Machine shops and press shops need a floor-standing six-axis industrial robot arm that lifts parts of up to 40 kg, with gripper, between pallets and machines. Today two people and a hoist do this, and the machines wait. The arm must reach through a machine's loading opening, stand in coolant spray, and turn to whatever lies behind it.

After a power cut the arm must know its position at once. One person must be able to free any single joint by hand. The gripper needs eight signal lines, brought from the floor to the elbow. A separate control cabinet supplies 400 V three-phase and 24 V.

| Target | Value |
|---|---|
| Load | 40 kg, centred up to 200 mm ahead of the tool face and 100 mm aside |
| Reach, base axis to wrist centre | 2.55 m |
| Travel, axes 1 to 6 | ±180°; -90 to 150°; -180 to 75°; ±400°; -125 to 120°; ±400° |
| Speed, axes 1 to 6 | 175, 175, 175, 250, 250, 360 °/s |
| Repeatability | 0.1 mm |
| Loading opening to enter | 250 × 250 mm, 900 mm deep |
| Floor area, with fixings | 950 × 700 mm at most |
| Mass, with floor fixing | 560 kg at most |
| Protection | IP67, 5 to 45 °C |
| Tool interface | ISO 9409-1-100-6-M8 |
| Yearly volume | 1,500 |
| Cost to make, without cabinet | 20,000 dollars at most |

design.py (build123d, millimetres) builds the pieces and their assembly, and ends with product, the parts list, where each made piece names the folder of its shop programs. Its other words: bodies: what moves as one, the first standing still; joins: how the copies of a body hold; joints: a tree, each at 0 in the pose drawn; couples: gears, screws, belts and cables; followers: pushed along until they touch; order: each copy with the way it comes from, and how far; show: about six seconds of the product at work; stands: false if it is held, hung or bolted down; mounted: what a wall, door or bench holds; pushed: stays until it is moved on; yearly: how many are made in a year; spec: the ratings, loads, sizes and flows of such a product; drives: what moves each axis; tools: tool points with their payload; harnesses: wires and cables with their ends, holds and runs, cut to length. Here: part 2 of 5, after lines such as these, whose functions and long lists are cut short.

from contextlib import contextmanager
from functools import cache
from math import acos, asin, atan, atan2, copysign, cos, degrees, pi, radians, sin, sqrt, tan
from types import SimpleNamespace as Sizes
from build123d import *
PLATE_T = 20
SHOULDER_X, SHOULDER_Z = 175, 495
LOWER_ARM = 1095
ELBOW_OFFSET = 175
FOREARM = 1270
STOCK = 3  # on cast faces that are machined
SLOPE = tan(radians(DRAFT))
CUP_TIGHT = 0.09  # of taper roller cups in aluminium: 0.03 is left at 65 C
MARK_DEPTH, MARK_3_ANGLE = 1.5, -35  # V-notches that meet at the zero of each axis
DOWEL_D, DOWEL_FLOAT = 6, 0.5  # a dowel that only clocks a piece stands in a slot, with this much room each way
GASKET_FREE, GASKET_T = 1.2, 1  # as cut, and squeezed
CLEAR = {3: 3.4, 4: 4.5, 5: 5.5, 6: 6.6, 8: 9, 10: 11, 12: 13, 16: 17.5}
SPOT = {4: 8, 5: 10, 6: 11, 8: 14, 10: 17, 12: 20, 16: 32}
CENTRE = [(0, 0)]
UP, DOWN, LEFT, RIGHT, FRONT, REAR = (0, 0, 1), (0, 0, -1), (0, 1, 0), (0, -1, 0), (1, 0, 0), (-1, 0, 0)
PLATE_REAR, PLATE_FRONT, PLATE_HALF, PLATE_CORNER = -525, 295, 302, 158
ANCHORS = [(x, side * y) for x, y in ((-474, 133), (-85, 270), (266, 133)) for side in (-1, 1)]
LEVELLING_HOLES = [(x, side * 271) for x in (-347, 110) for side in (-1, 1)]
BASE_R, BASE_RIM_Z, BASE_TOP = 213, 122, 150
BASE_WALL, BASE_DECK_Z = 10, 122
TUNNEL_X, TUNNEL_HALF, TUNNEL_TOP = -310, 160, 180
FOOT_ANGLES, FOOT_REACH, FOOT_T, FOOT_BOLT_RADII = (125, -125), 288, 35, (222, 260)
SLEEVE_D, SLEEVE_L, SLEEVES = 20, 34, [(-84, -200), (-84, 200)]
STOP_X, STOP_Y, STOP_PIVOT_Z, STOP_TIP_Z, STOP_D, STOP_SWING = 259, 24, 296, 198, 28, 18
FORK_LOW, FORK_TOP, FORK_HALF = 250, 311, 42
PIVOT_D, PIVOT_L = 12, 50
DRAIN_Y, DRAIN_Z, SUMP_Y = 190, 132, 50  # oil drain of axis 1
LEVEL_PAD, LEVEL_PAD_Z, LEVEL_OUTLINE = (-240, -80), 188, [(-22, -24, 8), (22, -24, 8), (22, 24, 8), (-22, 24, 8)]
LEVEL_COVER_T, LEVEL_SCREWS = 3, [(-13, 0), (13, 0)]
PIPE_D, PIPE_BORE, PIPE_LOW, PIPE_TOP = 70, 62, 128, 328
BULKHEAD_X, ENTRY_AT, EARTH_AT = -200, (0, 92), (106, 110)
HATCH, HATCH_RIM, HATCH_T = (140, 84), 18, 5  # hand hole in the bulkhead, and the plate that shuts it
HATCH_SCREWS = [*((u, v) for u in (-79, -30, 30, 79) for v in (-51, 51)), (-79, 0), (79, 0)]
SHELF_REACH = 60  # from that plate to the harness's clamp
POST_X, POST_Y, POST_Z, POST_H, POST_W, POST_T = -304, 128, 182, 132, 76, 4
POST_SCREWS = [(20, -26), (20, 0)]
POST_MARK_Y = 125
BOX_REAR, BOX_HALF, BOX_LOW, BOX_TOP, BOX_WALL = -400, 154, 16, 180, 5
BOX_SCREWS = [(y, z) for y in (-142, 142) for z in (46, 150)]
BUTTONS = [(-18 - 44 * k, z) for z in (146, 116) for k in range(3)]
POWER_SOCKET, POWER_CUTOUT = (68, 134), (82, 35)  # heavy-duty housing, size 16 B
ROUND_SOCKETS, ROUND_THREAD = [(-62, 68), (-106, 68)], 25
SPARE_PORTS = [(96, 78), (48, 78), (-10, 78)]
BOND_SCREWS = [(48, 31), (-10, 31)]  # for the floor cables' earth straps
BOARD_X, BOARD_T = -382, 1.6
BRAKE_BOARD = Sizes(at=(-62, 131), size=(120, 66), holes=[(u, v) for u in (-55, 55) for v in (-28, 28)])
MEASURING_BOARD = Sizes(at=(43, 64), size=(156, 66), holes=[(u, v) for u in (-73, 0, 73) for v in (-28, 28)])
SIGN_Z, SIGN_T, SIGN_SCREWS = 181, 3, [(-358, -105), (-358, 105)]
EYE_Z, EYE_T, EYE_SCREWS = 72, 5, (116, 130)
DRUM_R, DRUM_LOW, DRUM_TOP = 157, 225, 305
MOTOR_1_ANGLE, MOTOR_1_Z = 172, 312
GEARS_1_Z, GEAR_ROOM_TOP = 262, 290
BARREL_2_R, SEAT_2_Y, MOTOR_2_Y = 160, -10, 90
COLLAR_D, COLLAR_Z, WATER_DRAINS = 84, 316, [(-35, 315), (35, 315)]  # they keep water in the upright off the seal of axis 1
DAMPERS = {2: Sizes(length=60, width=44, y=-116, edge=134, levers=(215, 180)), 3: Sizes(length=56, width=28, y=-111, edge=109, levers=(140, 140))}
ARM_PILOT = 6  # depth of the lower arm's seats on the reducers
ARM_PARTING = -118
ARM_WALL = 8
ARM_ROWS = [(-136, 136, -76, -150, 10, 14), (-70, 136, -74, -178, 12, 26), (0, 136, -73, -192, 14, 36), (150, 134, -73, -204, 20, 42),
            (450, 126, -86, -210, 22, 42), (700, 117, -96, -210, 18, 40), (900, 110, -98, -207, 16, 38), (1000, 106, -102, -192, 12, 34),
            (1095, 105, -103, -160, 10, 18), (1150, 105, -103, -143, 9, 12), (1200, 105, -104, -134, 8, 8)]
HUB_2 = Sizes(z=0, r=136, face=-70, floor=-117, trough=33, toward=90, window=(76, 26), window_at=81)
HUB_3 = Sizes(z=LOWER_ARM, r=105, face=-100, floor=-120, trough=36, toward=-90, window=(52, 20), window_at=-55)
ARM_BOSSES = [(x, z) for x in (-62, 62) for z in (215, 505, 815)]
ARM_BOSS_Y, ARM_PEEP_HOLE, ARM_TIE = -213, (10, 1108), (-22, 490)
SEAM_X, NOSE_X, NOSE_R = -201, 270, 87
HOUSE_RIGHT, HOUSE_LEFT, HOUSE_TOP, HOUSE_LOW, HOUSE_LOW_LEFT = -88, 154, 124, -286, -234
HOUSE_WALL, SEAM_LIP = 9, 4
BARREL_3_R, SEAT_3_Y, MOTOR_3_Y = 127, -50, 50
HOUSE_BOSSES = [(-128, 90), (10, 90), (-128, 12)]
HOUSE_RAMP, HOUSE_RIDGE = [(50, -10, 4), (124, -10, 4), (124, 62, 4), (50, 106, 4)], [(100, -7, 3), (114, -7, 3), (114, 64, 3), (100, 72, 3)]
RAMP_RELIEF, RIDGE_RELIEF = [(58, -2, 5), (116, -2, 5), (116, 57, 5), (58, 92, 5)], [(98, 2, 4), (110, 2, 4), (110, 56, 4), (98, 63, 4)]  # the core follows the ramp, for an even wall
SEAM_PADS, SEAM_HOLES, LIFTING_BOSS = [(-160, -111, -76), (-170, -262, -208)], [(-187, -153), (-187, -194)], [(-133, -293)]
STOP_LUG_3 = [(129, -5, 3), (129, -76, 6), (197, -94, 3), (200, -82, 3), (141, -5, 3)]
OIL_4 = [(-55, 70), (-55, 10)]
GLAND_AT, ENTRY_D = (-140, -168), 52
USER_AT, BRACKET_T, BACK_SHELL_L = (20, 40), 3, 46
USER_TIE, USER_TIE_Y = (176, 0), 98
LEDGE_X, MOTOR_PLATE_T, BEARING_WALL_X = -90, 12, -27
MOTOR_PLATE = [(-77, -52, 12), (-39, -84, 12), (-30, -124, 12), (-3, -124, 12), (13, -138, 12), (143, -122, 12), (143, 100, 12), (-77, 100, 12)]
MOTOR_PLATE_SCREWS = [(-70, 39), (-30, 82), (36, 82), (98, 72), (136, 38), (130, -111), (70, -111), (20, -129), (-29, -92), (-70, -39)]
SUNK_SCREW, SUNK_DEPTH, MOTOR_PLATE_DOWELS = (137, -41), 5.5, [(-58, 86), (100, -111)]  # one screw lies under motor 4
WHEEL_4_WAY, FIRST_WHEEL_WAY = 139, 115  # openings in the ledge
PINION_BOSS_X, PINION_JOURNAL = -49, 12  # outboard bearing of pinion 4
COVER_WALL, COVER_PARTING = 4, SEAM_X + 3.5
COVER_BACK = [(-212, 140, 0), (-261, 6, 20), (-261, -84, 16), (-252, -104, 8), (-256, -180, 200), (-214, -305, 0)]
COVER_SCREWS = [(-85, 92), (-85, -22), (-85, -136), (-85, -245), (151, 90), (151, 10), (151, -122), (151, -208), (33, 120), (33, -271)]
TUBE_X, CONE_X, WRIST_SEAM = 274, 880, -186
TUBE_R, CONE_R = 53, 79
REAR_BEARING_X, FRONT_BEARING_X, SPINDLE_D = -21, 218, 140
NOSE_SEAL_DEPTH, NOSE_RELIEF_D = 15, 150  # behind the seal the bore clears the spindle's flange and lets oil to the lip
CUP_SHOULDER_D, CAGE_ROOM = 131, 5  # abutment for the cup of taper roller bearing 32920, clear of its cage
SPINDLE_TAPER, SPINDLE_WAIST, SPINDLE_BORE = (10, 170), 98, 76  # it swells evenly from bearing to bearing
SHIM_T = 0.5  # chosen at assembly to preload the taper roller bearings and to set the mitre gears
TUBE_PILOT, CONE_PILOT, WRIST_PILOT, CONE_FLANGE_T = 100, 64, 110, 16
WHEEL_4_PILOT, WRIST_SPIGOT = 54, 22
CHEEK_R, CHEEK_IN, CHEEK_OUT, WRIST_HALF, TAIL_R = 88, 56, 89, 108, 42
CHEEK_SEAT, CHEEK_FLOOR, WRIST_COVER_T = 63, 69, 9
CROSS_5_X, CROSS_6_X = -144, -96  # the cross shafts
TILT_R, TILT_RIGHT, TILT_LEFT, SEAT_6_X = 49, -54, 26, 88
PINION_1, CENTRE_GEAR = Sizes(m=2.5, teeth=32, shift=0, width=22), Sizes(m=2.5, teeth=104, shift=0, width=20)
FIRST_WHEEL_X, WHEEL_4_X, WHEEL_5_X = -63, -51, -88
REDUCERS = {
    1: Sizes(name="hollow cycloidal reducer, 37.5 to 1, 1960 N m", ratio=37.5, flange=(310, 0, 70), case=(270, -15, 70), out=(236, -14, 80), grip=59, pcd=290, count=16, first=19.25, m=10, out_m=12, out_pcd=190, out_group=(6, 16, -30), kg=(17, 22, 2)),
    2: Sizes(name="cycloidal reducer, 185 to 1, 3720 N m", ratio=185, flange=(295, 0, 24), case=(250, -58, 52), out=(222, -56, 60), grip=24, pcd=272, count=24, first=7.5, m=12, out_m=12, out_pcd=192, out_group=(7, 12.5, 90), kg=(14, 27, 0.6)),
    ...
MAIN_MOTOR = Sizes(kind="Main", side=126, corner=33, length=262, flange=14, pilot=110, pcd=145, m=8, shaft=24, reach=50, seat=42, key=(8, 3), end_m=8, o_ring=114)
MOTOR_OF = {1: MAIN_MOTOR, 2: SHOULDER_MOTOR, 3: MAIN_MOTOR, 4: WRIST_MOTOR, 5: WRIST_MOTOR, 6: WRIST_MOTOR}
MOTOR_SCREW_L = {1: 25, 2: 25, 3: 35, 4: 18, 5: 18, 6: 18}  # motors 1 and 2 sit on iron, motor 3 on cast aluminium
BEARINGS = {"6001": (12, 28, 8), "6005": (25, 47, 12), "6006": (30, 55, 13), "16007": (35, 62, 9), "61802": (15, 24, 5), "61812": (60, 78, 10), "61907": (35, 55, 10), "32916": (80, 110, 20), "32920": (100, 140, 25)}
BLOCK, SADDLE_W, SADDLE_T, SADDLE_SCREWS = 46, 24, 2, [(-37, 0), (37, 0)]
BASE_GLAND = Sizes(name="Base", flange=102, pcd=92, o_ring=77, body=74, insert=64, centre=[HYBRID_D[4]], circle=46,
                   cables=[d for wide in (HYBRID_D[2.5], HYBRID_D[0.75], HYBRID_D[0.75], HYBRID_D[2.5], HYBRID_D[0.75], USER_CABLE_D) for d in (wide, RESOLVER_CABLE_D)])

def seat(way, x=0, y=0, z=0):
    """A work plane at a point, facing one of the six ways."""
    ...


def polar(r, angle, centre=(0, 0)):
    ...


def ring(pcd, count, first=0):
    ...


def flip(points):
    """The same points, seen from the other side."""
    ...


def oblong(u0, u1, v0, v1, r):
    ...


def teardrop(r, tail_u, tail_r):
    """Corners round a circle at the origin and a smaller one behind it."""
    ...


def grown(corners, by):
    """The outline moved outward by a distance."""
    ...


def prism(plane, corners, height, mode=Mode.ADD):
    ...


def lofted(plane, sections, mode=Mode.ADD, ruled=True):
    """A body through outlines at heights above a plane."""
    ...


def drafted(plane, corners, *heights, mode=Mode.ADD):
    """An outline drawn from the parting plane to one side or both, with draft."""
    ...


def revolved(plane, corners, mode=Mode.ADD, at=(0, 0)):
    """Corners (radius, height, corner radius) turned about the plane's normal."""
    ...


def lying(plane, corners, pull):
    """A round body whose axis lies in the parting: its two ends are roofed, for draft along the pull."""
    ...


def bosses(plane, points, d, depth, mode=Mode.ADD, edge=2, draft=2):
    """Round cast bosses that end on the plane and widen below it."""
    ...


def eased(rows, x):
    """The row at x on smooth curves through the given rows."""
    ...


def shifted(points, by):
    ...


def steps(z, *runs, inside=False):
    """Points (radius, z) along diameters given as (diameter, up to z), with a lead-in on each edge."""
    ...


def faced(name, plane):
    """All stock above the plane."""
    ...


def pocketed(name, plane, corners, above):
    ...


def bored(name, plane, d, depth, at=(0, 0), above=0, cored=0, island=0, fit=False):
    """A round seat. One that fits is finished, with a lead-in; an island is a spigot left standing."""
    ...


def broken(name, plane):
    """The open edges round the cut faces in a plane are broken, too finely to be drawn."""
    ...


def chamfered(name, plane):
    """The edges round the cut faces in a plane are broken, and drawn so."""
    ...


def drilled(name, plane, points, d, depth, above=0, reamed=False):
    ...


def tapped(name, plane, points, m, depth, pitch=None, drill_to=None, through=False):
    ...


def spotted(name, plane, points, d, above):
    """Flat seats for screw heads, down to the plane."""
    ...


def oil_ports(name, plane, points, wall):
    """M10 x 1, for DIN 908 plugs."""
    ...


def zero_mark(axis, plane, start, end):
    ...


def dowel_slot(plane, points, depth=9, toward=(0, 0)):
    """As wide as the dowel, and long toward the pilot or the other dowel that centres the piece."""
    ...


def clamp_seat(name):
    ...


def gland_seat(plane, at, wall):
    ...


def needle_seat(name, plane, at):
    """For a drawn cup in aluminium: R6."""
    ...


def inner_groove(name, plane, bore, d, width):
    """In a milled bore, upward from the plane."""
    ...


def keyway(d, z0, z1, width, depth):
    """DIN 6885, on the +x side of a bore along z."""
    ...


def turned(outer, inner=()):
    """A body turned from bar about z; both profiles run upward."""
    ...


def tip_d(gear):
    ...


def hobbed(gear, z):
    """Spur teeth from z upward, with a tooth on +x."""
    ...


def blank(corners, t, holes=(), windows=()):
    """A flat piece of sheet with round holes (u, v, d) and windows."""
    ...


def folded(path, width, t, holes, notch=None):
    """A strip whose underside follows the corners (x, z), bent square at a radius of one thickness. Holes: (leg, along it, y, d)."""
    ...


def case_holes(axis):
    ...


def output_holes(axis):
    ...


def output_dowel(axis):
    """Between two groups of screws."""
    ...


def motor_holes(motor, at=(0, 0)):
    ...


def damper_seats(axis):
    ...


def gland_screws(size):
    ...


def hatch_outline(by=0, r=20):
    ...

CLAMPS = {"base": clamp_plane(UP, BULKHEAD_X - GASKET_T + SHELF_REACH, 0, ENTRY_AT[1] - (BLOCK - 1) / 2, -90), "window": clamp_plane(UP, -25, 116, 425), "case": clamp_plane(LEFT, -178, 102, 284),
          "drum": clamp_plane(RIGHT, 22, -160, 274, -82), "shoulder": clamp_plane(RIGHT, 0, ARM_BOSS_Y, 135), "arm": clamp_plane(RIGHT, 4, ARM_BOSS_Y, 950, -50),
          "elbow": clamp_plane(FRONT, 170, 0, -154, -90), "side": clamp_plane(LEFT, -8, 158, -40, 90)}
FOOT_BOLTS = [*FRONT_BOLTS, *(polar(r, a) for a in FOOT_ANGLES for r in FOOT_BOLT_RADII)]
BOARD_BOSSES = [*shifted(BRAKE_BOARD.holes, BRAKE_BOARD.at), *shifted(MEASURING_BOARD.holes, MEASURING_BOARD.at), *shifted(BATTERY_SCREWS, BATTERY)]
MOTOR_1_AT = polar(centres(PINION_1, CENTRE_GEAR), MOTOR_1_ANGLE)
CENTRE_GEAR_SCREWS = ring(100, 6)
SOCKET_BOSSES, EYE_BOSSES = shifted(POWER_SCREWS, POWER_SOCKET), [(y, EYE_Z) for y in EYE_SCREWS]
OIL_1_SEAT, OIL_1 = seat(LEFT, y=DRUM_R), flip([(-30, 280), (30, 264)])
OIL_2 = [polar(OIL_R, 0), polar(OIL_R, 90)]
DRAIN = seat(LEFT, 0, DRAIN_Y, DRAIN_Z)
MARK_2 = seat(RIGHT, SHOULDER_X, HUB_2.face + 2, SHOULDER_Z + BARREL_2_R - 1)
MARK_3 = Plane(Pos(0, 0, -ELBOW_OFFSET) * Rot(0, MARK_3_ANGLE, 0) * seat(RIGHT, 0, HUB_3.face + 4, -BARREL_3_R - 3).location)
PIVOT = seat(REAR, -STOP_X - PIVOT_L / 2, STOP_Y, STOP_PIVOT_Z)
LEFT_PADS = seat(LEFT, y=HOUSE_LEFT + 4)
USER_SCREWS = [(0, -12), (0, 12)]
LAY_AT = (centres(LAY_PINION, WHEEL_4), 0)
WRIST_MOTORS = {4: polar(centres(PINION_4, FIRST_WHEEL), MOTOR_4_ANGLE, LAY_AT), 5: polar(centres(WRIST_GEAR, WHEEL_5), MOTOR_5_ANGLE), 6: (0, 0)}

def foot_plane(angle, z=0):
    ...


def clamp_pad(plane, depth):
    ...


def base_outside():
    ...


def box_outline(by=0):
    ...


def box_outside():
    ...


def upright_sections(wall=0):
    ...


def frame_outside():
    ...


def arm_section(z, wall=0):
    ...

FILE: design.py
@cache
def lower_arm_outside():
    turns = (83, 73, 62, 50, 37, 24, 11)
    heights = [*(-HUB_2.r * sin(radians(t)) for t in turns), 5, 45, 100, *range(170, 1000, 90), 1020, 1065, LOWER_ARM, *(LOWER_ARM + HUB_3.r * sin(radians(t)) for t in turns[::-1])]
    with BuildPart() as arm:
        lofted(Plane.XY, [(z, arm_section(z)) for z in heights], ruled=False)
        for hub in (HUB_2, HUB_3):
            bosses(seat(LEFT, y=hub.face + ARM_PILOT + STOCK, z=hub.z), [(0, 0)], 2 * hub.r - 30, 23)
        size = DAMPERS[3]
        for side, lever in zip((-1, 1), size.levers):  # flats that meet the dampers of axis 3
            drafted(seat(LEFT, side * (size.edge - 9), ARM_PARTING, LOWER_ARM - lever), oblong(-9, 9, -size.length / 2, size.length / 2, 3), -8, 17)
        bosses(seat(RIGHT, y=ARM_BOSS_Y - 2), [*ARM_BOSSES, ARM_TIE], 22, 16, draft=20)
        clamp_pad(CLAMPS["shoulder"], 18)
        clamp_pad(CLAMPS["arm"], 26)
    return arm.part


def house_section(right, left, top, low, low_left, r_right, r_left):
    return [(right, low - right * SLOPE, r_right), (0, low, 0), (left, low_left, r_left), (left, top - left * SLOPE, r_left), (0, top, 0), (right, top + right * SLOPE, r_right)]


def seam_outline(by=0):
    return grown(house_section(HOUSE_RIGHT, HOUSE_LEFT, HOUSE_TOP, HOUSE_LOW, HOUSE_LOW_LEFT, 24, 32), by)


def house_sections(by=0):
    return [(-92 + by, seam_outline(by)),
            (-72 + by, grown(house_section(HOUSE_RIGHT, HOUSE_LEFT, HOUSE_TOP, -116, -94, 24, 32), by)),
            (45, grown(house_section(HOUSE_RIGHT, HOUSE_LEFT - 14, HOUSE_TOP - 4, -100, -94, 24, 45), by)),
            (125, grown(house_section(HOUSE_RIGHT + 1, 100, 98, -94, -90, 55, 70), by)),
            (215, grown(house_section(-NOSE_R + 3, NOSE_R - 3, NOSE_R - 3, -NOSE_R + 3, -NOSE_R + 5, 79, 79), by))]


@cache
def housing_outside():
    with BuildPart() as house:
        lofted(seat(FRONT), [(SEAM_X - 7, seam_outline(SEAM_LIP)), (SEAM_X + 18, seam_outline(SEAM_LIP)), (SEAM_X + 26, seam_outline()), *house_sections()])
        revolved(seat(FRONT), [(0, 130), (NOSE_R - 2, 130), (NOSE_R, 200), (NOSE_R, NOSE_X + 7, 10), (0, NOSE_X + 7)])
        drafted(seat(RIGHT), oblong(SEAM_X - 5.5, NOSE_X + 4, -350, 200, 0), -170, 170, mode=Mode.INTERSECT)
        revolved(seat(LEFT, z=-ELBOW_OFFSET), [(0, SEAT_3_Y - 8), (BARREL_3_R - 2, SEAT_3_Y - 8), (BARREL_3_R, 0), (BARREL_3_R - 1, 14, 10), (96, 22, 8), (92, MOTOR_3_Y + STOCK), (0, MOTOR_3_Y + STOCK)])
        # the dish in which reducer 3 sits
        revolved(seat(RIGHT, z=-ELBOW_OFFSET), [(0, STOCK - SEAT_3_Y), (BARREL_3_R - 4, STOCK - SEAT_3_Y, 3), (BARREL_3_R + 24, 98), (0, 98)], Mode.SUBTRACT)
        drafted(seat(RIGHT), oblong(105, CLAMPS["elbow"].origin.X + 3, -204, -70, 6), -16, 16)  # web that carries the cable clamp
        drafted(seat(RIGHT), [(SEAM_X + 2, -306, 4), (-30, -299, 4), (-30, -280, 0), (SEAM_X + 2, -280, 0)], -8, 46)  # lifting lug
        drafted(seat(RIGHT), oblong(SEAM_X + 1, -118, -309, -281, 5), -6, 84)  # it runs across to the mould's parting
        bosses(seat(RIGHT, y=HOUSE_RIGHT - 6), LIFTING_BOSS, 23, 24)
        drafted(seat(RIGHT), oblong(SEAM_X + 14, SEAM_X + 36, HOUSE_TOP - 14, HOUSE_TOP + 10, 7), -6, 66)  # rib ahead of the seam
        lofted(seat(RIGHT), [(60, grown(HOUSE_RAMP, 1)), (-1 - HOUSE_RIGHT, HOUSE_RAMP), (6 - HOUSE_RIGHT, HOUSE_RIDGE)])
        for pad in SEAM_PADS:
            lofted(seat(RIGHT, y=HOUSE_RIGHT), [(h, grown(oblong(SEAM_X + 6, *pad, 5), by)) for h, by in ((-2, 2), (6, -1))])
        clamp_pad(CLAMPS["side"], 22)
        bosses(LEFT_PADS.offset(2), flip([GLAND_AT]), 84, 10)
        bosses(LEFT_PADS.offset(2), flip(OIL_4), 22, 14)
        bosses(LEFT_PADS.offset(2), flip([USER_AT]), 44, 22)
        bosses(seat(LEFT, y=USER_TIE_Y + 2), flip([USER_TIE]), 22, 16)
        drafted(seat(RIGHT), oblong(-88, -65, -123, -88, 8), -142)  # rib behind the motor plate's lower screws
        lofted(seat(RIGHT), [(0, grown(STOP_LUG_3, 4)), (DAMPERS[3].width / 2 - DAMPERS[3].y, STOP_LUG_3)])
        drafted(MARK_3.offset(MARK_3.origin.Y), oblong(-11, 11, -8, 8, 3), -10, -MARK_3.origin.Y)  # finger of the zero mark
        bosses(seat(RIGHT, y=HOUSE_RIGHT - 6), HOUSE_BOSSES, 15, 10, draft=15)
    return house.part


def cover_body(wall):
    """The rear cover's dome, or the room under it."""
    rim = SEAM_X - GASKET_T
    with BuildPart() as dome:
        lofted(seat(FRONT), [(rim - 70, seam_outline(-12 - wall)), (COVER_PARTING + wall, seam_outline(SEAM_LIP - 1.5 * wall))])
        prism(seat(RIGHT, y=200), grown([*COVER_BACK, (-150, COVER_BACK[-1][1], 0), (-150, COVER_BACK[0][1], 0)], -wall), 400, Mode.INTERSECT)
        rear = [f for f in dome.faces() if f.normal_at().X < -0.7]
        fillet([e for e in dome.edges() if sum(e in f.edges() for f in rear) == 1], 7 - wall)
    return dome.part


@cache
def rear_cover_outside():
    rim = SEAM_X - GASKET_T
    with BuildPart() as cover:
        add(cover_body(0))
        bosses(seat(FRONT, rim - 9), COVER_SCREWS, 26, 70, Mode.SUBTRACT)
    return cover.part


@cache
def forearm_tube_outside():
    with BuildPart() as tube:
        lying(Plane.XY, [(71, TUBE_X - 7), (71, TUBE_X + 20, 40), (TUBE_R, 390, 600), (TUBE_R, CONE_X - 60, 600), (TUBE_R + 2, CONE_X + 7)], FRONT)
        drafted(seat(FRONT), oblong(3 - NOSE_R, -62, TUBE_X - STOCK, TUBE_X + 10, 2), -7, 7)  # lug of the zero mark
    return tube.part


@cache
def forearm_cone_outside():
    end = FOREARM + WRIST_SEAM
    with BuildPart() as cone:
        lying(Plane.XY, [(TUBE_R + 1, CONE_X - 2), (CONE_R - 3, CONE_X + 130, 500), (CONE_R, end + 2)], FRONT)
    return cone.part


@cache
def wrist_body_outside():
    with BuildPart() as body:
        prism(seat(RIGHT, y=100), teardrop(CHEEK_R, CROSS_5_X, TAIL_R), 200)
        drafted(Plane.XY, [(WRIST_SEAM - 5, -55, 0), (CROSS_6_X - 44, -CHEEK_OUT - 5, 12), (120, -CHEEK_OUT - 5, 0), (120, CHEEK_OUT + 5, 0), (WRIST_SEAM - 5, CHEEK_OUT + 5, 0)], -100, 100, mode=Mode.INTERSECT)
        with BuildPart(mode=Mode.SUBTRACT):  # the fork's gap, in which the tilt housing swings
            edge = [(-66, 17, 10), (-85, 26, 6), (-97, 42, 6), (-140, 42, 0), (-140, 110, 0), (110, 110, 0)]
            prism(seat(RIGHT, y=100), [*edge, *flip(edge)[::-1]], 200)
            lofted(Plane.XY, [(z, oblong(-150, 120, -CHEEK_IN - abs(z) * SLOPE, CHEEK_IN + abs(z) * SLOPE, 0)) for z in (-100, 0, 100)], Mode.INTERSECT)
        lying(seat(FRONT), [(WRIST_PILOT / 2 + 2.5, WRIST_SEAM - WRIST_SPIGOT - 2.5), (WRIST_PILOT / 2 + 3, WRIST_SEAM - 12), (CONE_R, WRIST_SEAM - 5.5), (CONE_R, WRIST_SEAM + 34, 30), (38, -119)], UP)
    return body.part


@cache
def tilt_housing_outside():
    with BuildPart() as tilt:
        lying(seat(LEFT), [(TILT_R, TILT_RIGHT - 2.5), (TILT_R, TILT_LEFT + 5.5)], UP)
        lying(seat(FRONT), [(29, 20), (38, 52, 10), (52, 72, 6), (52, SEAT_6_X + 2.5)], UP)
    return tilt.part


@cache
def wrist_cover_outside(tail):
    with BuildPart() as cover:
        lofted(Plane.XY, [(z, teardrop(CHEEK_R - w, tail, TAIL_R - w)) for z, w in ((-2, 0.5), (WRIST_COVER_T - 2, 1), (WRIST_COVER_T, 2.5))])
        revolved(Plane.XY, [(0, 5), (CHEEK_R - 14, 5), (CHEEK_R - 18, WRIST_HALF - CHEEK_OUT - 2, 6), (30, WRIST_HALF - CHEEK_OUT, 200), (0, WRIST_HALF - CHEEK_OUT)])
        bosses(seat(UP, z=17.5), idlers(tail)[1:], 28, 10, draft=10)
    return cover.part


# ==== Rooms inside the castings; where they stand out, they are the cores' prints

@cache
def base_room():
    inner = BASE_R - BASE_WALL
    with BuildPart() as room:
        revolved(Plane.XY, [(0, -30), (inner - 2, -30), (inner, -STOCK), (inner - 3, BASE_RIM_Z - 8, 10), (150, BASE_TOP - 20, 10), (126, BASE_TOP - 16, 5), (116, BASE_DECK_Z - STOCK, 5),
                            (PIPE_BORE / 2 - 3, BASE_DECK_Z - STOCK, 6), (PIPE_BORE / 2 - 5, BASE_TOP + 30), (0, BASE_TOP + 30)])
        prism(seat(REAR, -170), flip(oblong(-TUNNEL_HALF + 13, TUNNEL_HALF - 13, BASE_WALL, TUNNEL_TOP - 11, 16)), 117)
        prism(seat(REAR, -280), flip(oblong(-130, 130, BOX_LOW + 12, BOX_TOP - 14, 14)), 40)
        drafted(seat(UP, z=-STOCK), oblong(TUNNEL_X - 45, TUNNEL_X - 2.5, -142, 142, 0), -10, BOX_TOP - 6)
        prism(seat(FRONT, BULKHEAD_X + 1), oblong(-TUNNEL_HALF, TUNNEL_HALF, -STOCK, TUNNEL_TOP, 0), BASE_WALL - 1, Mode.SUBTRACT)  # the bulkhead that shuts the boards' room
        prism(seat(FRONT, -BASE_R), oblong(-TUNNEL_HALF, TUNNEL_HALF, -STOCK, BASE_WALL, 0), BASE_R + BULKHEAD_X + 2, Mode.SUBTRACT)  # that room's floor runs up to it
        drafted(seat(DOWN, z=BASE_TOP), flip(oblong(-15, 15, 100, BASE_R, 4)), BASE_TOP - DRAIN_Z + 19, mode=Mode.SUBTRACT)  # rib round the oil drain
        revolved(seat(FRONT, BULKHEAD_X), oblong(0, 10, -2, 14, 0), Mode.SUBTRACT, EARTH_AT)
        prism(seat(FRONT, BULKHEAD_X - 2, *ENTRY_AT), hatch_outline(HATCH_RIM, 10), 18, Mode.SUBTRACT)
        prism(seat(FRONT, BULKHEAD_X - 5, *ENTRY_AT), hatch_outline(), 25)
        for angle in FOOT_ANGLES:
            bosses(foot_plane(angle, TUNNEL_TOP), [(226, 0)], 86, 220, Mode.SUBTRACT)
        bosses(seat(UP, z=30), SLEEVES, 36, 70, Mode.SUBTRACT, 8)
    return room.part


def box_room():
    rim = TUNNEL_X - GASKET_T + STOCK
    with BuildPart() as room:
        lofted(seat(FRONT), [(BOX_REAR + BOX_WALL, box_outline(-5 - BOX_WALL)), (rim, box_outline(-BOX_WALL - 1))])
        fillet(room.edges().group_by(Axis.X)[0], 6)
        for y, z in BOX_SCREWS:  # the corners, behind the scallops
            lofted(seat(FRONT, 0, y + copysign(16, y), z + copysign(16, z - BOX_TOP / 2)), [(BOX_REAR, oblong(-33, 33, -33, 33, 16)), (rim + 1, oblong(-30, 30, -30, 30, 13))], Mode.SUBTRACT)
        bosses(seat(FRONT, BOARD_X + 1.5), BOARD_BOSSES, 8, 17, Mode.SUBTRACT, 0)
        for points, d in ((SOCKET_BOSSES, 11), (BOND_SCREWS, 13), (EYE_BOSSES, 16)):  # these bosses and the ribs keep the outer threads blind
            bosses(seat(FRONT, BOX_REAR + 15), points, d, 12, Mode.SUBTRACT, 0)
        for x, y in SIGN_SCREWS:
            drafted(seat(FRONT, BOX_REAR, y), oblong(-6.5, 6.5, SIGN_Z - 15, BOX_TOP, 3), x + 6 - BOX_REAR, mode=Mode.SUBTRACT)
        drafted(seat(FRONT, rim), box_outline(12), 25)
    return room.part


def rear_cover_room():
    with BuildPart() as room:
        add(cover_body(COVER_WALL))
        bosses(seat(FRONT, COVER_PARTING + 9), COVER_SCREWS, 33, 90, Mode.SUBTRACT)
        drafted(seat(FRONT, COVER_PARTING), seam_outline(16), 25)
    return room.part


@cache
def frame_room():
    with BuildPart() as hollow:
        lofted(Plane.XY, upright_sections(8))
        prism(seat(RIGHT, y=200), [(-120, DRUM_TOP + 5), (150, DRUM_TOP + 5), (240, 390), (240, 590), (-120, 590), (-120, 700), (400, 700), (400, 200), (-120, 200)], 400, Mode.SUBTRACT)
        revolved(seat(LEFT, SHOULDER_X, 0, SHOULDER_Z), [(0, -80), (BARREL_2_R + 6, -80), (BARREL_2_R + 2, 0), (BARREL_2_R - 8, 30), (140, 56), (140, 120), (0, 120)], Mode.SUBTRACT)
        bosses(seat(UP, z=COLLAR_Z + 2), CENTRE, COLLAR_D, 12, Mode.SUBTRACT, 1)
    with BuildPart() as room:
        revolved(Plane.XY, [(0, DRUM_LOW - 45), (131, DRUM_LOW - 40), (131, GEAR_ROOM_TOP - STOCK, 5), (33, GEAR_ROOM_TOP - STOCK), (33, COLLAR_Z + 10), (0, COLLAR_Z + 10)])
        revolved(Plane.XY, [(0, GEARS_1_Z - 14), (16, GEARS_1_Z - 14, 3), (20, GEARS_1_Z - 4), (47, GEARS_1_Z - 4, 3), (47, MOTOR_1_Z + 30), (0, MOTOR_1_Z + 30)], at=MOTOR_1_AT)
        drafted(seat(LEFT, MOTOR_1_AT[0]), flip(oblong(-54, 54, MOTOR_1_Z + 3, MOTOR_1_Z + 40, 0)), -30, 78)
        prism(seat(UP, z=GEARS_1_Z - 5), [(-222, -38, 24), (-100, -100, 8), (-100, 80, 8), (-222, 80, 20)], 27)  # oil room in the pinion's case
        add(hollow.part)
        drafted(seat(LEFT, y=40), flip([(-64, CLAMPS["window"].origin.Z + 2, 14), (16, CLAMPS["window"].origin.Z + 2, 16), (16, 500, 16), (-40, 500, 16)]), 100)
    with BuildPart() as barrel:
        revolved(seat(LEFT, SHOULDER_X, 0, SHOULDER_Z), [(0, -45), (119.5, -45), (121, 0), (120, 47, 5), (50, 47, 5), (48, MOTOR_2_Y + 30), (0, MOTOR_2_Y + 30)])
    return Compound([room.part.solid(), barrel.part.solid()])


def trough(hub, axis, wall=0):
    """The sunken arc in which two groups of a hub's screws lie."""
    with BuildPart() as arc:
        for y, flare in ((hub.floor - 2 + 2 * wall, 0), (-225, 8)):
            with BuildSketch(seat(RIGHT, y=y, z=hub.z)):
                SlotArc(Edge.make_circle(REDUCERS[axis].out_pcd / 2 + 1, start_angle=hub.toward + 74, end_angle=hub.toward + 286), hub.trough - 5 + 2 * wall + flare)
        loft(ruled=True)
    return arc.part


@cache
def lower_arm_room():
    with BuildPart() as room:
        lofted(Plane.XY, [(z, arm_section(z, ARM_WALL)) for z in (-60, -25, 20, 90, *range(170, 1000, 90), 1030, 1080, 1124)], ruled=False)
        for hub, axis in ((HUB_2, 2), (HUB_3, 3)):
            plane = seat(RIGHT, y=hub.floor - 2, z=hub.z)
            r, web = REDUCERS[axis].out_pcd / 2, hub.floor - hub.face + 10
            revolved(plane, [(0, -60), (r + 18, -60), (r + 16, 0, 4), (r - 18, 0, 4), (r - 28, web, 6), (0, web)], Mode.SUBTRACT)
            for side in (-1, 1):
                prism(plane.offset(-60), shifted(oblong(-50, 50, -50, 50, 22), (side * (REDUCERS[axis].out_pcd / 2 + 25), 0)), 170, Mode.SUBTRACT)
            add(trough(hub, axis, ARM_WALL), mode=Mode.SUBTRACT)
        add(room.solids().sort_by(SortBy.VOLUME)[-1], mode=Mode.REPLACE)
        for hub in (HUB_2, HUB_3):  # oval windows over the third group of screws
            for y, shrink in ((hub.floor - 21, -1), (-250, 2)):
                with BuildSketch(seat(RIGHT, y=y, z=hub.z + hub.window_at)):
                    Ellipse(hub.window[0] - shrink, hub.window[1] - shrink)
            loft(ruled=True)
        for z in (330, 700):  # core openings on the inner side
            drafted(seat(LEFT, y=ARM_PARTING - 10, z=z), oblong(-30, 30, -45, 45, 29), 80)
    return room.part


@cache
def housing_room():
    front = seat(FRONT)
    with BuildPart() as gears:
        lofted(front, [(LEDGE_X + 16, house_sections(-HOUSE_WALL)[1][1]), *house_sections(-HOUSE_WALL)[2:4], (204, house_sections(-22)[4][1])])
        prism(seat(FRONT, BEARING_WALL_X), oblong(-200, 200, -200, 200, 0), 14, Mode.SUBTRACT)
        bosses(seat(FRONT, BEARING_WALL_X + 37), [(0, 0)], 130, 30, Mode.SUBTRACT, 5)
        bosses(seat(FRONT, BEARING_WALL_X + 23), [LAY_AT], 58, 16, Mode.SUBTRACT, 5)
        bosses(seat(REAR, PINION_BOSS_X - 2), flip([WRIST_MOTORS[4]]), 30, 26, Mode.SUBTRACT)
        bosses(seat(FRONT, LEDGE_X + 22), [*MOTOR_PLATE_SCREWS, SUNK_SCREW], 24, 8, Mode.SUBTRACT)
        bosses(seat(LEFT, y=HOUSE_RIGHT + 20), flip(HOUSE_BOSSES[1:2]), 20, 20, Mode.SUBTRACT)
        x, z = HOUSE_BOSSES[1]  # a rib feeds that boss from the bearing wall
        drafted(seat(LEFT, y=HOUSE_RIGHT, z=z), oblong(BEARING_WALL_X + 2, x, -9, 9, 2), 19, mode=Mode.SUBTRACT)
        bosses(seat(RIGHT, y=HOUSE_LEFT - 22), [USER_AT], 44, 20, Mode.SUBTRACT)
        lofted(seat(RIGHT, y=HOUSE_WALL), [(60, grown(RAMP_RELIEF, 1)), (-1 - HOUSE_RIGHT, RAMP_RELIEF), (6 - HOUSE_RIGHT, RIDGE_RELIEF)])
    with BuildPart() as room:
        lofted(front, [(SEAM_X - 20, seam_outline(-HOUSE_WALL)), (LEDGE_X - 12, seam_outline(-HOUSE_WALL))])
        prism(seat(FRONT, LEDGE_X - 14), grown(MOTOR_PLATE, -1), 14 - STOCK)
        add(gears.part)
        revolved(seat(LEFT, z=-ELBOW_OFFSET), [(0, -98), (BARREL_3_R + 35, -98), (BARREL_3_R + 2, -42, 6), (119, -40), (119, -8, 6), (104, 8, 6), (0, 8)], Mode.SUBTRACT)
        for at, d, to in (((0, 0), WHEEL_4_WAY, BEARING_WALL_X), (LAY_AT, FIRST_WHEEL_WAY, FIRST_WHEEL_X)):  # round the wheels
            revolved(front, [(0, LEDGE_X - 8), (d / 2 - 2, LEDGE_X - 8), (d / 2 - 2, LEDGE_X + 8), (d / 2 + 1.5, LEDGE_X + 12), (d / 2 + 1.5, to), (0, to)], at=at)
        for axis, r in ((5, 29), (4, 20)):  # round the pinions
            revolved(front, oblong(0, r, LEDGE_X - 8, -66, 0), at=WRIST_MOTORS[axis])
        revolved(front, [(0, -40), (51, -40), (51, 190), (61, 190), (61, FRONT_BEARING_X + 3), (66, FRONT_BEARING_X + 3), (66, NOSE_X + 40), (0, NOSE_X + 42)])
        revolved(front, oblong(0, 18, -40, -10, 0), at=(95, 70))  # oil way through the bearing wall
    with BuildPart() as barrel:
        revolved(seat(LEFT, z=-ELBOW_OFFSET), [(0, -85), (89, -85), (91, -7, 5), (50, -7, 5), (48, MOTOR_3_Y + 30), (0, MOTOR_3_Y + 30)])
    return Compound([room.solids().sort_by(SortBy.VOLUME)[-1], barrel.part.solid()])

@cache
def spindle_outside():
    with BuildPart() as spindle:
        lying(Plane.XY, [(43, REAR_BEARING_X - 2), (43, SPINDLE_TAPER[0]), (SPINDLE_WAIST / 2 + STOCK, SPINDLE_TAPER[1]), (56, TUBE_X - 34), (SPINDLE_D / 2 + STOCK, TUBE_X - 23), (SPINDLE_D / 2 + STOCK, TUBE_X + 2)], FRONT)
    return spindle.part


def round_room(corners):
    with BuildPart() as room:
        lying(Plane.XY, corners, FRONT)
    return room.part


def wrist_body_room():
    with BuildPart() as room:
        lying(seat(FRONT), [(19, WRIST_SEAM - WRIST_SPIGOT - 31), (19, CROSS_6_X - 2)], UP)
        lying(seat(LEFT, CROSS_5_X), [(18, 6), (18, CHEEK_OUT + 30)], UP)
        lying(seat(RIGHT, CROSS_6_X), [(18, 6), (18, CHEEK_OUT + 30)], UP)
    return room.part


def tilt_housing_room():
    with BuildPart() as room:
        lying(seat(LEFT), [(26, TILT_RIGHT - 30), (26, -28, 3), (20, -27), (20, TILT_LEFT + 32)], UP)
        lying(seat(FRONT), [(19, 0), (19, SEAT_6_X - 18), (36, SEAT_6_X - 17, 3), (36, SEAT_6_X + 30)], UP)
    return room.part


def spindle_room():
    return round_room([(24, REAR_BEARING_X - 40), (24, 10, 20), (30, 35, 20), (SPINDLE_BORE / 2, SPINDLE_TAPER[1], 30), (SPINDLE_BORE / 2, TUBE_X + 45)])


def forearm_tube_room():
    return round_room([(42, TUBE_X - 50), (42, TUBE_X + 4), (52, TUBE_X + 30, 15), (TUBE_R - 10, 392, 300), (TUBE_R - 10, CONE_X - 55, 20), (25, CONE_X - 22, 10), (25, CONE_X + 50)])


def forearm_cone_room():
    end = FOREARM + WRIST_SEAM
    return round_room([(CONE_PILOT / 2 - STOCK, CONE_X - 40), (CONE_PILOT / 2 - STOCK, CONE_X + CONE_FLANGE_T + 2), (48.5, CONE_X + CONE_FLANGE_T + 2), (CONE_R - 13, CONE_X + 130, 200),
                       (CONE_R - 13, end - 42, 8), (WRIST_PILOT / 2 - STOCK, end - 26, 5), (WRIST_PILOT / 2 - STOCK, end + 40)])


# ==== Made pieces: base

def make_floor_plate():
    x0, x1, y, c = PLATE_REAR, PLATE_FRONT, PLATE_HALF, PLATE_CORNER
    half = [(x0, y - c, 5), (x0 + c, y, 5), (x1 - c, y, 5), (x1, y - c, 5)]
    top = seat(UP, z=PLATE_T)
    with BuildPart() as plate:
        blank([*half, *flip(half)[::-1]], PLATE_T)
        drilled("anchor holes", top, ANCHORS, 18, PLATE_T + 1)
        tapped("robot's bolts", top, FOOT_BOLTS, 16, PLATE_T, through=True)
        tapped("levelling screws", top, LEVELLING_HOLES, 12, PLATE_T, through=True)
        drilled("guide sleeves", top, SLEEVES, SLEEVE_D, PLATE_T + 2, reamed=True)
        broken("top face", top)
    return plate.part


def make_guide_sleeve():
    with BuildPart() as guide:
        turned(steps(0, (SLEEVE_D + 0.04, PLATE_T), (SLEEVE_D - 0.04, SLEEVE_L)), steps(0, (10, SLEEVE_L), inside=True))
    return guide.part


def make_base():
    under, top, rear, bulkhead = seat(DOWN), seat(UP, z=BASE_TOP), seat(REAR, TUNNEL_X), seat(REAR, BULKHEAD_X)
    output_z = DRUM_LOW - REDUCERS[1].out[2]
    with BuildPart() as base:
        add(base_outside())
        add(base_room(), mode=Mode.SUBTRACT)
        faced("underside", under)
        bored("seat of the edge bush", seat(DOWN, z=BASE_DECK_Z), PIPE_BORE + 14, 0, above=4, cored=50)
        spotted("seats of the reducer's screws", seat(DOWN, z=BASE_DECK_Z), output_holes(1), SPOT[12], 4)
        drilled("guide sleeves", under, flip(SLEEVES), SLEEVE_D, SLEEVE_L - PLATE_T + 2, reamed=True)
        pocketed("way out for water", under.offset(-4), flip(oblong(30, 56, 175, BASE_R + 12, 11)), 4)
        bored("top face", top, 2 * DRUM_R + 6, 0, above=TUNNEL_TOP - BASE_TOP + 1, cored=44)
        bored("seat of reducer 1", top, REDUCERS[1].out[0], BASE_TOP - output_z, cored=44, fit=True)
        bored("cable way", seat(UP, z=output_z), PIPE_BORE, output_z - BASE_DECK_Z + 1, cored=50)
        bored("seat of the cable pipe", seat(UP, z=output_z), PIPE_D, output_z - PIPE_LOW, cored=PIPE_BORE, fit=True)
        drilled("screws of reducer 1", seat(UP, z=output_z), flip(output_holes(1)), CLEAR[12], output_z - BASE_DECK_Z + 1)
        dowel_slot(seat(UP, z=output_z), flip(output_dowel(1)))
        drilled("sump of the oil drain", seat(UP, z=output_z), [(0, SUMP_Y)], 10, output_z - DRAIN_Z)
        spotted("oil drain", DRAIN, CENTRE, 23, 25)
        tapped("oil drain", DRAIN, CENTRE, 16, 15, pitch=1.5, drill_to=DRAIN_Y - SUMP_Y + 1)
        pocketed("seat of the level", seat(UP, *LEVEL_PAD, LEVEL_PAD_Z), oblong(-27, 27, -29, 29, 11), 3)
        tapped("screws of the level cover", seat(UP, *LEVEL_PAD, LEVEL_PAD_Z), LEVEL_SCREWS, 4, 8.5)
        spotted("seats of the floor bolts", seat(UP, z=FOOT_T), FOOT_BOLTS, SPOT[16], 8)
        drilled("floor bolts", under, flip(FOOT_BOLTS), CLEAR[16], FOOT_T + 1)
        pocketed("seat of the cable post", seat(UP, POST_X, POST_Y, POST_Z), oblong(-3, 41, -45, 21, 11), 4)
        tapped("screws of the cable post", seat(UP, POST_X, POST_Y, POST_Z), POST_SCREWS, 5, 7.5, drill_to=9)
        faced("face of the connector box", rear)
        tapped("screws of the connector box", rear, flip(BOX_SCREWS), 6, 13)
        pocketed("face of the bulkhead plate", seat(REAR, BULKHEAD_X, *ENTRY_AT), hatch_outline(HATCH_RIM + 2, 11), STOCK + 1)
        tapped("screws of the bulkhead plate", seat(REAR, BULKHEAD_X, *ENTRY_AT), HATCH_SCREWS, 5, 11.2, drill_to=12.5)
        spotted("earth point", bulkhead, flip([EARTH_AT]), 24, STOCK)
        tapped("earth point", bulkhead, flip([EARTH_AT]), 5, 10, drill_to=11.5)
        broken("top face", top)
        broken("face of the connector box", rear)
    return base.part


def make_level_cover():  # it guards the machined pad
    with BuildPart() as cover:
        blank(LEVEL_OUTLINE, LEVEL_COVER_T, [(*at, CLEAR[4]) for at in LEVEL_SCREWS])
    return cover.part


def make_bulkhead_plate():  # it comes out through the connector box's opening with gland, clamp and harness
    with BuildPart() as plate:
        blank(hatch_outline(HATCH_RIM, 10), HATCH_T, [(0, 0, BASE_GLAND.insert), *((*at, CLEAR[5]) for at in HATCH_SCREWS)])
        tapped("screws of the cable gland", seat(UP, z=HATCH_T), gland_screws(BASE_GLAND), 5, HATCH_T, through=True)
    return plate.part


def make_clamp_shelf():  # welded to the bulkhead plate; the cables fan out between its legs
    half = [(48, 16, 5), (48, -SHELF_REACH, 0.5), (28, -SHELF_REACH, 0.5), (28, -16, 8)]
    with BuildPart() as shelf:
        blank([*half, *((-u, v, r) for u, v, r in half[::-1])], HATCH_T)
        tapped("screws of a cable clamp", seat(UP, z=HATCH_T), SADDLE_SCREWS, 6, HATCH_T, through=True)
    return shelf.part


def make_bulkhead_gasket():
    with BuildPart() as gasket:
        blank(hatch_outline(HATCH_RIM, 10), GASKET_FREE, [(*at, CLEAR[5]) for at in HATCH_SCREWS], [hatch_outline(1)])
    return gasket.part


def make_connector_box():
    rim, rear, bosses_top = seat(FRONT, TUNNEL_X - GASKET_T), seat(REAR, BOX_REAR), seat(FRONT, BOARD_X)
    w, h = POWER_CUTOUT
    with BuildPart() as box:
        add(box_outside())
        add(box_room(), mode=Mode.SUBTRACT)
        faced("gasket face", rim)
        spotted("tops of the bosses", bosses_top, BOARD_BOSSES, 10, 3)
        tapped("screws of boards and battery", bosses_top, BOARD_BOSSES, 3, 8)
        faced("socket face", rear)
        spotted("seats of the screws", seat(REAR, TUNNEL_X - 10), flip(BOX_SCREWS), SPOT[6], 4)
        drilled("screws to the base", rim, BOX_SCREWS, CLEAR[6], 10)
        pocketed("power socket", rear.offset(-BOX_WALL - 1), flip(shifted(oblong(-w / 2, w / 2, -h / 2, h / 2, 4.5), POWER_SOCKET)), BOX_WALL + 1)
        tapped("screws of the power socket", rear, flip(SOCKET_BOSSES), 4, 8)
        tapped("screws of the earth straps", rear, flip(BOND_SCREWS), 4, 9.5)
        tapped("screws of the cable eye", rear, flip(EYE_BOSSES), 5, 8.5, drill_to=10)
        drilled("round sockets", rear, flip(ROUND_SOCKETS), ROUND_THREAD, BOX_WALL + 1)
        drilled("brake release buttons", rear, flip(BUTTONS), 12.3, BOX_WALL + 1)
        tapped("spare ports", rear, flip(SPARE_PORTS), 10, BOX_WALL, pitch=1, through=True)
        faced("pad of the sign plate", seat(UP, z=SIGN_Z))
        tapped("screws of the sign plate", seat(UP, z=SIGN_Z), SIGN_SCREWS, 4, 8.5, drill_to=10)
    return box.part


def make_box_gasket():
    with BuildPart() as gasket:
        blank(box_outline(), GASKET_FREE, [(*at, CLEAR[6]) for at in BOX_SCREWS], [oblong(-131, 131, BOX_LOW + 11, BOX_TOP - 13, 14)])
    return gasket.part


def make_sign_plate():
    with BuildPart() as plate:
        blank(oblong(BOX_REAR - 6, TUNNEL_X - 4, -132, 160, 4), SIGN_T, [(*at, CLEAR[4]) for at in SIGN_SCREWS])
    return plate.part


def make_cable_eye():
    with BuildPart() as eye:
        blank(oblong(107, 218, -12, 12, 4), EYE_T, [(y, 0, CLEAR[5]) for y in EYE_SCREWS], [oblong(176, 210, -5, 5, 3)])
    return eye.part


def make_cable_post():  # its notch is the fixed zero mark of axis 1
    with BuildPart() as post:
        folded([(-32, 0), (0, 0), (0, POST_H)], POST_W, POST_T, [(0, 32 - x, -y, CLEAR[5]) for x, y in POST_SCREWS], shifted(oblong(-12, 5, -7, 7, 2), (POST_H, POST_Y - POST_MARK_Y)))
    return post.part


def make_cable_saddle():
    side = BLOCK / 2
    with BuildPart() as saddle:
        folded([(-46, 0), (-side, 0), (-side, BLOCK - 1), (side, BLOCK - 1), (side, 0), (46, 0)], SADDLE_W, SADDLE_T, [(0, 46 + SADDLE_SCREWS[0][0], 0, CLEAR[6]), (4, SADDLE_SCREWS[1][0] - side, 0, CLEAR[6])])
    return saddle.part


def make_socket_bracket():
    with BuildPart() as bracket:
        folded([(-12, 0), (18, 0), (18, 56)], 44, BRACKET_T, [*((0, 12, y, CLEAR[5]) for _, y in USER_SCREWS), (1, 34, 0, ROUND_THREAD + 0.3)])
    return bracket.part


def make_cable_pipe():  # hardened and ground under its seal, and plated against rust
    with BuildPart() as pipe:
        turned(steps(PIPE_LOW, (PIPE_D + 0.09, PIPE_LOW + 17), (PIPE_D, PIPE_TOP)), steps(PIPE_LOW, (PIPE_BORE, PIPE_TOP), inside=True))
    return pipe.part


def circuit_board(board):
    w, h = board.size
    with BuildPart() as bare:
        blank(oblong(-w / 2, w / 2, -h / 2, h / 2, 0), BOARD_T, [(*at, 3.2) for at in board.holes])
    return bare.part


def make_brake_board():
    return circuit_board(BRAKE_BOARD)


def make_measuring_board():
    return circuit_board(MEASURING_BOARD)


# ==== Made pieces: frame and lower arm

def motor_seat(axis, plane, at=(0, 0)):
    size = MOTOR_OF[axis]
    bored(f"pilot of motor {axis}", plane, size.pilot, 5, at, cored=90, fit=True)
    tapped(f"screws of motor {axis}", plane, motor_holes(size, at), size.m, MOTOR_SCREW_L[axis] - size.flange + 3)


def reducer_seat(axis, plane, thread):
    unit = REDUCERS[axis]
    bored(f"face of reducer {axis}", plane, unit.flange[0] + 4, 0, above=6, cored=unit.case[0] - 14)
    bored(f"seat of reducer {axis}", plane, unit.case[0], 2 - unit.case[1], cored=unit.case[0] - 14, fit=True)
    bored("floor of the oil room", plane.offset(unit.case[1] - 2), unit.case[0] - 36, 0, above=STOCK + 1, cored=94)
    tapped(f"screws of reducer {axis}", plane, case_holes(axis), unit.m, thread)


def make_frame():
    under, motor_1, motor_2 = seat(DOWN, z=DRUM_LOW), seat(UP, z=MOTOR_1_Z), seat(LEFT, SHOULDER_X, MOTOR_2_Y, SHOULDER_Z)
    half, swing = STOP_D / 2 + 0.5, (STOP_PIVOT_Z - FORK_LOW) * tan(radians(STOP_SWING)) + STOP_D / 2 / cos(radians(STOP_SWING))
    with BuildPart() as frame:
        add(frame_outside())
        add(frame_room(), mode=Mode.SUBTRACT)
        faced("face of reducer 1", under)
        bored("seat of reducer 1 and room for the centre gear", under, REDUCERS[1].case[0], GEAR_ROOM_TOP - DRUM_LOW, cored=256, fit=True)
        bored("roof of the gear room", seat(DOWN, z=GEAR_ROOM_TOP), REDUCERS[1].case[0] - 36, 0, above=STOCK + 1, cored=60)
        bored("way for the cable pipe", seat(DOWN, z=GEAR_ROOM_TOP), PIPE_D + 4, COLLAR_Z + 4 - GEAR_ROOM_TOP, cored=64)
        inner_groove("top of the collar, for the V-ring", seat(DOWN, z=COLLAR_Z + 4), PIPE_D + 4, COLLAR_D + 3, 4)
        bored("seat of the pipe's seal", seat(DOWN, z=GEAR_ROOM_TOP), 90, 10.5, cored=PIPE_D + 4, fit=True)
        tapped("screws of reducer 1", under, case_holes(1), 10, 19)
        reducer_seat(2, seat(RIGHT, SHOULDER_X, SEAT_2_Y, SHOULDER_Z), 24)
        clamp_seat("drum")
        bored("face of motor 2", motor_2, 196, 0, above=6, cored=90)
        motor_seat(2, motor_2)
        oil_ports("oil plugs of axis 2", motor_2, OIL_2, 42)
        oil_ports("oil plugs of axis 1", OIL_1_SEAT, OIL_1, 28)
        drilled("water drains of the upright", seat(LEFT, y=DRUM_R - 20), flip(WATER_DRAINS), 12, 50, above=6)
        clamp_seat("case")
        pocketed("face of motor 1", motor_1, shifted(oblong(-84, 65, -84, 84, 12), MOTOR_1_AT), 12)
        motor_seat(1, motor_1, MOTOR_1_AT)
        toward_post = 180 - degrees(atan(POST_MARK_Y / -POST_X))
        zero_mark(1, motor_1, polar(230, toward_post), polar(252, toward_post))
        zero_mark(2, MARK_2, (0, -10), (0, 10))
        damper_seats(2)
        clamp_seat("window")
        pocketed("mouth of the stop pin's socket", seat(DOWN, -STOP_X, STOP_Y, FORK_LOW), oblong(-38, 18, -FORK_HALF - 12, FORK_HALF + 12, 11), STOCK + 1)
        pocketed("slot of the stop pin", seat(DOWN, -STOP_X, STOP_Y, FORK_TOP + 1), oblong(-half, half, -swing, swing, 13), FORK_TOP - FORK_LOW + 2)
        spotted("pivot of the stop pin", PIVOT, CENTRE, 18, STOCK)
        drilled("pivot of the stop pin", PIVOT, CENTRE, PIVOT_D, PIVOT_L, reamed=True)
        for name, plane in (("reducer 1", under), ("motor 1", motor_1), ("motor 2", motor_2), *(("a cable clamp", CLAMPS[at]) for at in ("window", "case", "drum"))):
            broken(f"face of {name}", plane)
    return frame.part


def make_stop_pin():  # it bears the drive's peak torque; in a crash it bends before its pivot or the castings yield, and is changed
    tip, mouth = STOP_TIP_Z - STOP_PIVOT_Z, FORK_LOW - STOP_PIVOT_Z
    with BuildPart() as pin:
        turned([(6, tip), (7, tip + 1), (STOP_D / 2, mouth - 9), (STOP_D / 2, 13), (STOP_D / 2 - 1, 14)])
        drilled("pivot", seat(FRONT, STOP_D / 2), CENTRE, PIVOT_D + 0.2, STOP_D + 1)
    return pin.part


def make_centre_gear():
    with BuildPart() as gear:
        turned(steps(0, (tip_d(CENTRE_GEAR), CENTRE_GEAR.width)), steps(0, (84, CENTRE_GEAR.width), inside=True))
        spotted("screw heads", seat(UP, z=12), CENTRE_GEAR_SCREWS, SPOT[6], CENTRE_GEAR.width - 12)
        drilled("screws to the reducer", seat(UP, z=12), CENTRE_GEAR_SCREWS, CLEAR[6], 13)
        drilled("oil holes", seat(UP, z=CENTRE_GEAR.width), ring(180, 12), 25, CENTRE_GEAR.width + 1)
        hobbed(CENTRE_GEAR, 0)
    return gear.part


def make_pinion_1():
    with BuildPart() as gear:
        turned(steps(0, (tip_d(PINION_1), PINION_1.width), (42, MAIN_MOTOR.seat)), steps(0, (MAIN_MOTOR.shaft, MAIN_MOTOR.seat), inside=True))
        keyway(MAIN_MOTOR.shaft, 0, MAIN_MOTOR.seat, 8, 3.3)
        hobbed(PINION_1, 0)
    return gear.part


@cache
def lower_arm_pattern():
    with BuildPart() as arm:
        add(lower_arm_outside())
        add([trough(HUB_2, 2), trough(HUB_3, 3)], mode=Mode.SUBTRACT)
    return arm.part


def make_lower_arm():  # both reducer seats are bored in one clamping
    outer = seat(RIGHT, y=ARM_BOSS_Y)
    with BuildPart() as arm:
        add(lower_arm_pattern())
        add(lower_arm_room(), mode=Mode.SUBTRACT)
        for hub, axis in ((HUB_2, 2), (HUB_3, 3)):
            rim = seat(LEFT, y=hub.face + ARM_PILOT, z=hub.z)
            bored(f"rim at axis {axis}", rim, 2 * hub.r - 26, 0, above=2 * STOCK)
            bored(f"seat of reducer {axis}", rim, REDUCERS[axis].out[0], ARM_PILOT, fit=True)
            dowel_slot(rim.offset(-ARM_PILOT), flip(output_dowel(axis)))
        for axis, hub, angle, r in ((2, HUB_2, 0, BARREL_2_R + 8), (3, HUB_3, MARK_3_ANGLE, -BARREL_3_R - 12)):
            inner = eased(ARM_ROWS, hub.z + r * cos(radians(angle)))[1]
            zero_mark(axis, Plane(Pos(0, 0, hub.z) * Rot(0, angle, 0) * seat(LEFT, y=inner, z=r).location), (0, -12), (0, 12))
        for hub, axis in ((HUB_2, 2), (HUB_3, 3)):
            floor = seat(RIGHT, y=hub.floor, z=hub.z)
            spotted(f"screw seats at axis {axis}", floor, output_holes(axis), 19, hub.floor - ARM_BOSS_Y)
            drilled(f"screws of reducer {axis}", floor, output_holes(axis), CLEAR[12], hub.face - hub.floor + 1)
        spotted("equipment bosses", outer, [*ARM_BOSSES, ARM_TIE], 26, 3)
        tapped("equipment bosses", outer, ARM_BOSSES, 8, 16, through=True)
        tapped("tie mount", outer, [ARM_TIE], 5, 16, through=True)
        drilled("peep hole", seat(RIGHT, y=-160), [ARM_PEEP_HOLE], 16, 18, above=4)
        clamp_seat("shoulder")
        clamp_seat("arm")
        chamfered("bosses and clamp seats", outer)
    return arm.part


# ==== Made pieces: elbow and forearm

def make_elbow_housing():
    seam, ledge, wall, nose = seat(REAR, SEAM_X), seat(REAR, LEDGE_X), seat(REAR, BEARING_WALL_X), seat(FRONT, NOSE_X)
    motor_3 = seat(LEFT, y=MOTOR_3_Y, z=-ELBOW_OFFSET)
    boss, (pinion_4,) = seat(REAR, PINION_BOSS_X), flip([WRIST_MOTORS[4]])
    _, cup_d, bearing_w = BEARINGS["32920"]
    with BuildPart() as house:
        add(housing_outside())
        add(housing_room(), mode=Mode.SUBTRACT)
        faced("face of the rear cover", seam)
        tapped("screws of the rear cover", seam, flip(COVER_SCREWS), 6, 13)
        pocketed("ledge of the motor plate", ledge, flip(grown(MOTOR_PLATE, 1)), 40)
        bored("way for wheel 4", ledge, WHEEL_4_WAY, 13, cored=WHEEL_4_WAY - 6)
        bored("way for the first wheel", ledge, FIRST_WHEEL_WAY, 13, LAY_AT, cored=FIRST_WHEEL_WAY - 6)
        tapped("screws of the motor plate", ledge, flip(MOTOR_PLATE_SCREWS), 6, 14.5, drill_to=16.5)
        tapped("screws of the motor plate", ledge, flip([SUNK_SCREW]), 5, 13)
        drilled("dowels of the motor plate", ledge, flip(MOTOR_PLATE_DOWELS), DOWEL_D, 8, reamed=True)
        bored("seat of the spindle's rear bearing", wall, BEARINGS["32916"][1] - CUP_TIGHT, REAR_BEARING_X + SHIM_T + BEARINGS["32916"][2] - BEARING_WALL_X, above=2, cored=100, fit=True)
        bored("face of the layshaft's washer", wall, 32, 0, LAY_AT, above=2)
        needle_seat("BK1616", wall, LAY_AT)
        drilled("way to drive that bearing out", wall, [LAY_AT], 10, 25)
        bored("boss of pinion 4's bearing", boss, 36, 0, pinion_4, above=STOCK + 1)
        needle_seat("HK1210", boss, pinion_4)
        drilled("oil way to that bearing", boss, [pinion_4], 13, 38)
        faced("nose", nose)
        bored("seat of the spindle's seal", nose, 160, NOSE_SEAL_DEPTH, cored=130, fit=True)
        bored("room for the spindle's flange", nose.offset(-NOSE_SEAL_DEPTH), NOSE_RELIEF_D, NOSE_X - NOSE_SEAL_DEPTH - FRONT_BEARING_X - bearing_w, cored=130)
        bored("seat of the spindle's front bearing", seat(FRONT, FRONT_BEARING_X + bearing_w), cup_d - CUP_TIGHT, bearing_w, cored=118, fit=True)
        bored("room for that bearing's cage", seat(FRONT, FRONT_BEARING_X), CUP_SHOULDER_D, CAGE_ROOM, cored=118)
        zero_mark(4, nose, (0, 10 - NOSE_R), (0, -NOSE_R - 3))
        clamp_seat("elbow")
        reducer_seat(3, seat(RIGHT, y=SEAT_3_Y, z=-ELBOW_OFFSET), 25)
        spotted("equipment bosses", seat(RIGHT, y=HOUSE_RIGHT - 4), HOUSE_BOSSES, 19, 3)
        spotted("lifting eye", seat(RIGHT, y=HOUSE_RIGHT - 4), LIFTING_BOSS, 26, 3)
        tapped("lifting eye", seat(RIGHT, y=HOUSE_RIGHT - 4), LIFTING_BOSS, 10, 18)
        tapped("cable bracket", seat(RIGHT, y=HOUSE_RIGHT - SEAM_LIP), SEAM_HOLES, 5, 6.5, drill_to=8)
        tapped("equipment bosses", seat(RIGHT, y=HOUSE_RIGHT - 4), HOUSE_BOSSES, 8, 8, drill_to=10)
        damper_seats(3)
        zero_mark(3, MARK_3, (0, -10), (0, 10))
        pocketed("face of motor 3", motor_3, [(-65.5, -68, 11), (100, -68, 11), (100, 100, 40), (-65.5, 100, 11)], 5)
        motor_seat(3, motor_3)
        oil_ports("oil plugs of axis 3", motor_3, OIL_2, 56)
        oil_ports("oil plugs of axis 4", LEFT_PADS, flip(OIL_4), 18)
        gland_seat(LEFT_PADS, flip([GLAND_AT])[0], 15)
        bored("seat of the socket bracket", LEFT_PADS, 48, 0, flip([USER_AT])[0], above=3)
        tapped("screws of the socket bracket", LEFT_PADS, flip(shifted(USER_SCREWS, USER_AT)), 5, 12)
        spotted("tie mount", seat(LEFT, y=USER_TIE_Y), flip([USER_TIE]), 26, 3)
        tapped("tie mount", seat(LEFT, y=USER_TIE_Y), flip([USER_TIE]), 5, 11)
        clamp_seat("side")
        for name, plane in (("nose", nose), ("face of motor 3", motor_3), ("left pads", LEFT_PADS), ("equipment bosses", seat(RIGHT, y=HOUSE_RIGHT - 4)), ("face of a cable clamp", CLAMPS["elbow"])):
            broken(name, plane)
    return house.part


def make_rear_cover():
    rim, heads = seat(FRONT, SEAM_X - GASKET_T), seat(REAR, SEAM_X - 9)
    with BuildPart() as cover:
        add(rear_cover_outside())
        add(rear_cover_room(), mode=Mode.SUBTRACT)
        faced("gasket face", rim)
        spotted("seats of the screws", heads, flip(COVER_SCREWS), 14, 3)
        drilled("screws", rim, COVER_SCREWS, CLEAR[6], 9)
    return cover.part


def make_rear_gasket():
    with BuildPart() as gasket:
        blank(seam_outline(SEAM_LIP), GASKET_FREE, [(*at, CLEAR[6]) for at in COVER_SCREWS], [seam_outline(-HOUSE_WALL - 1)])
    return gasket.part
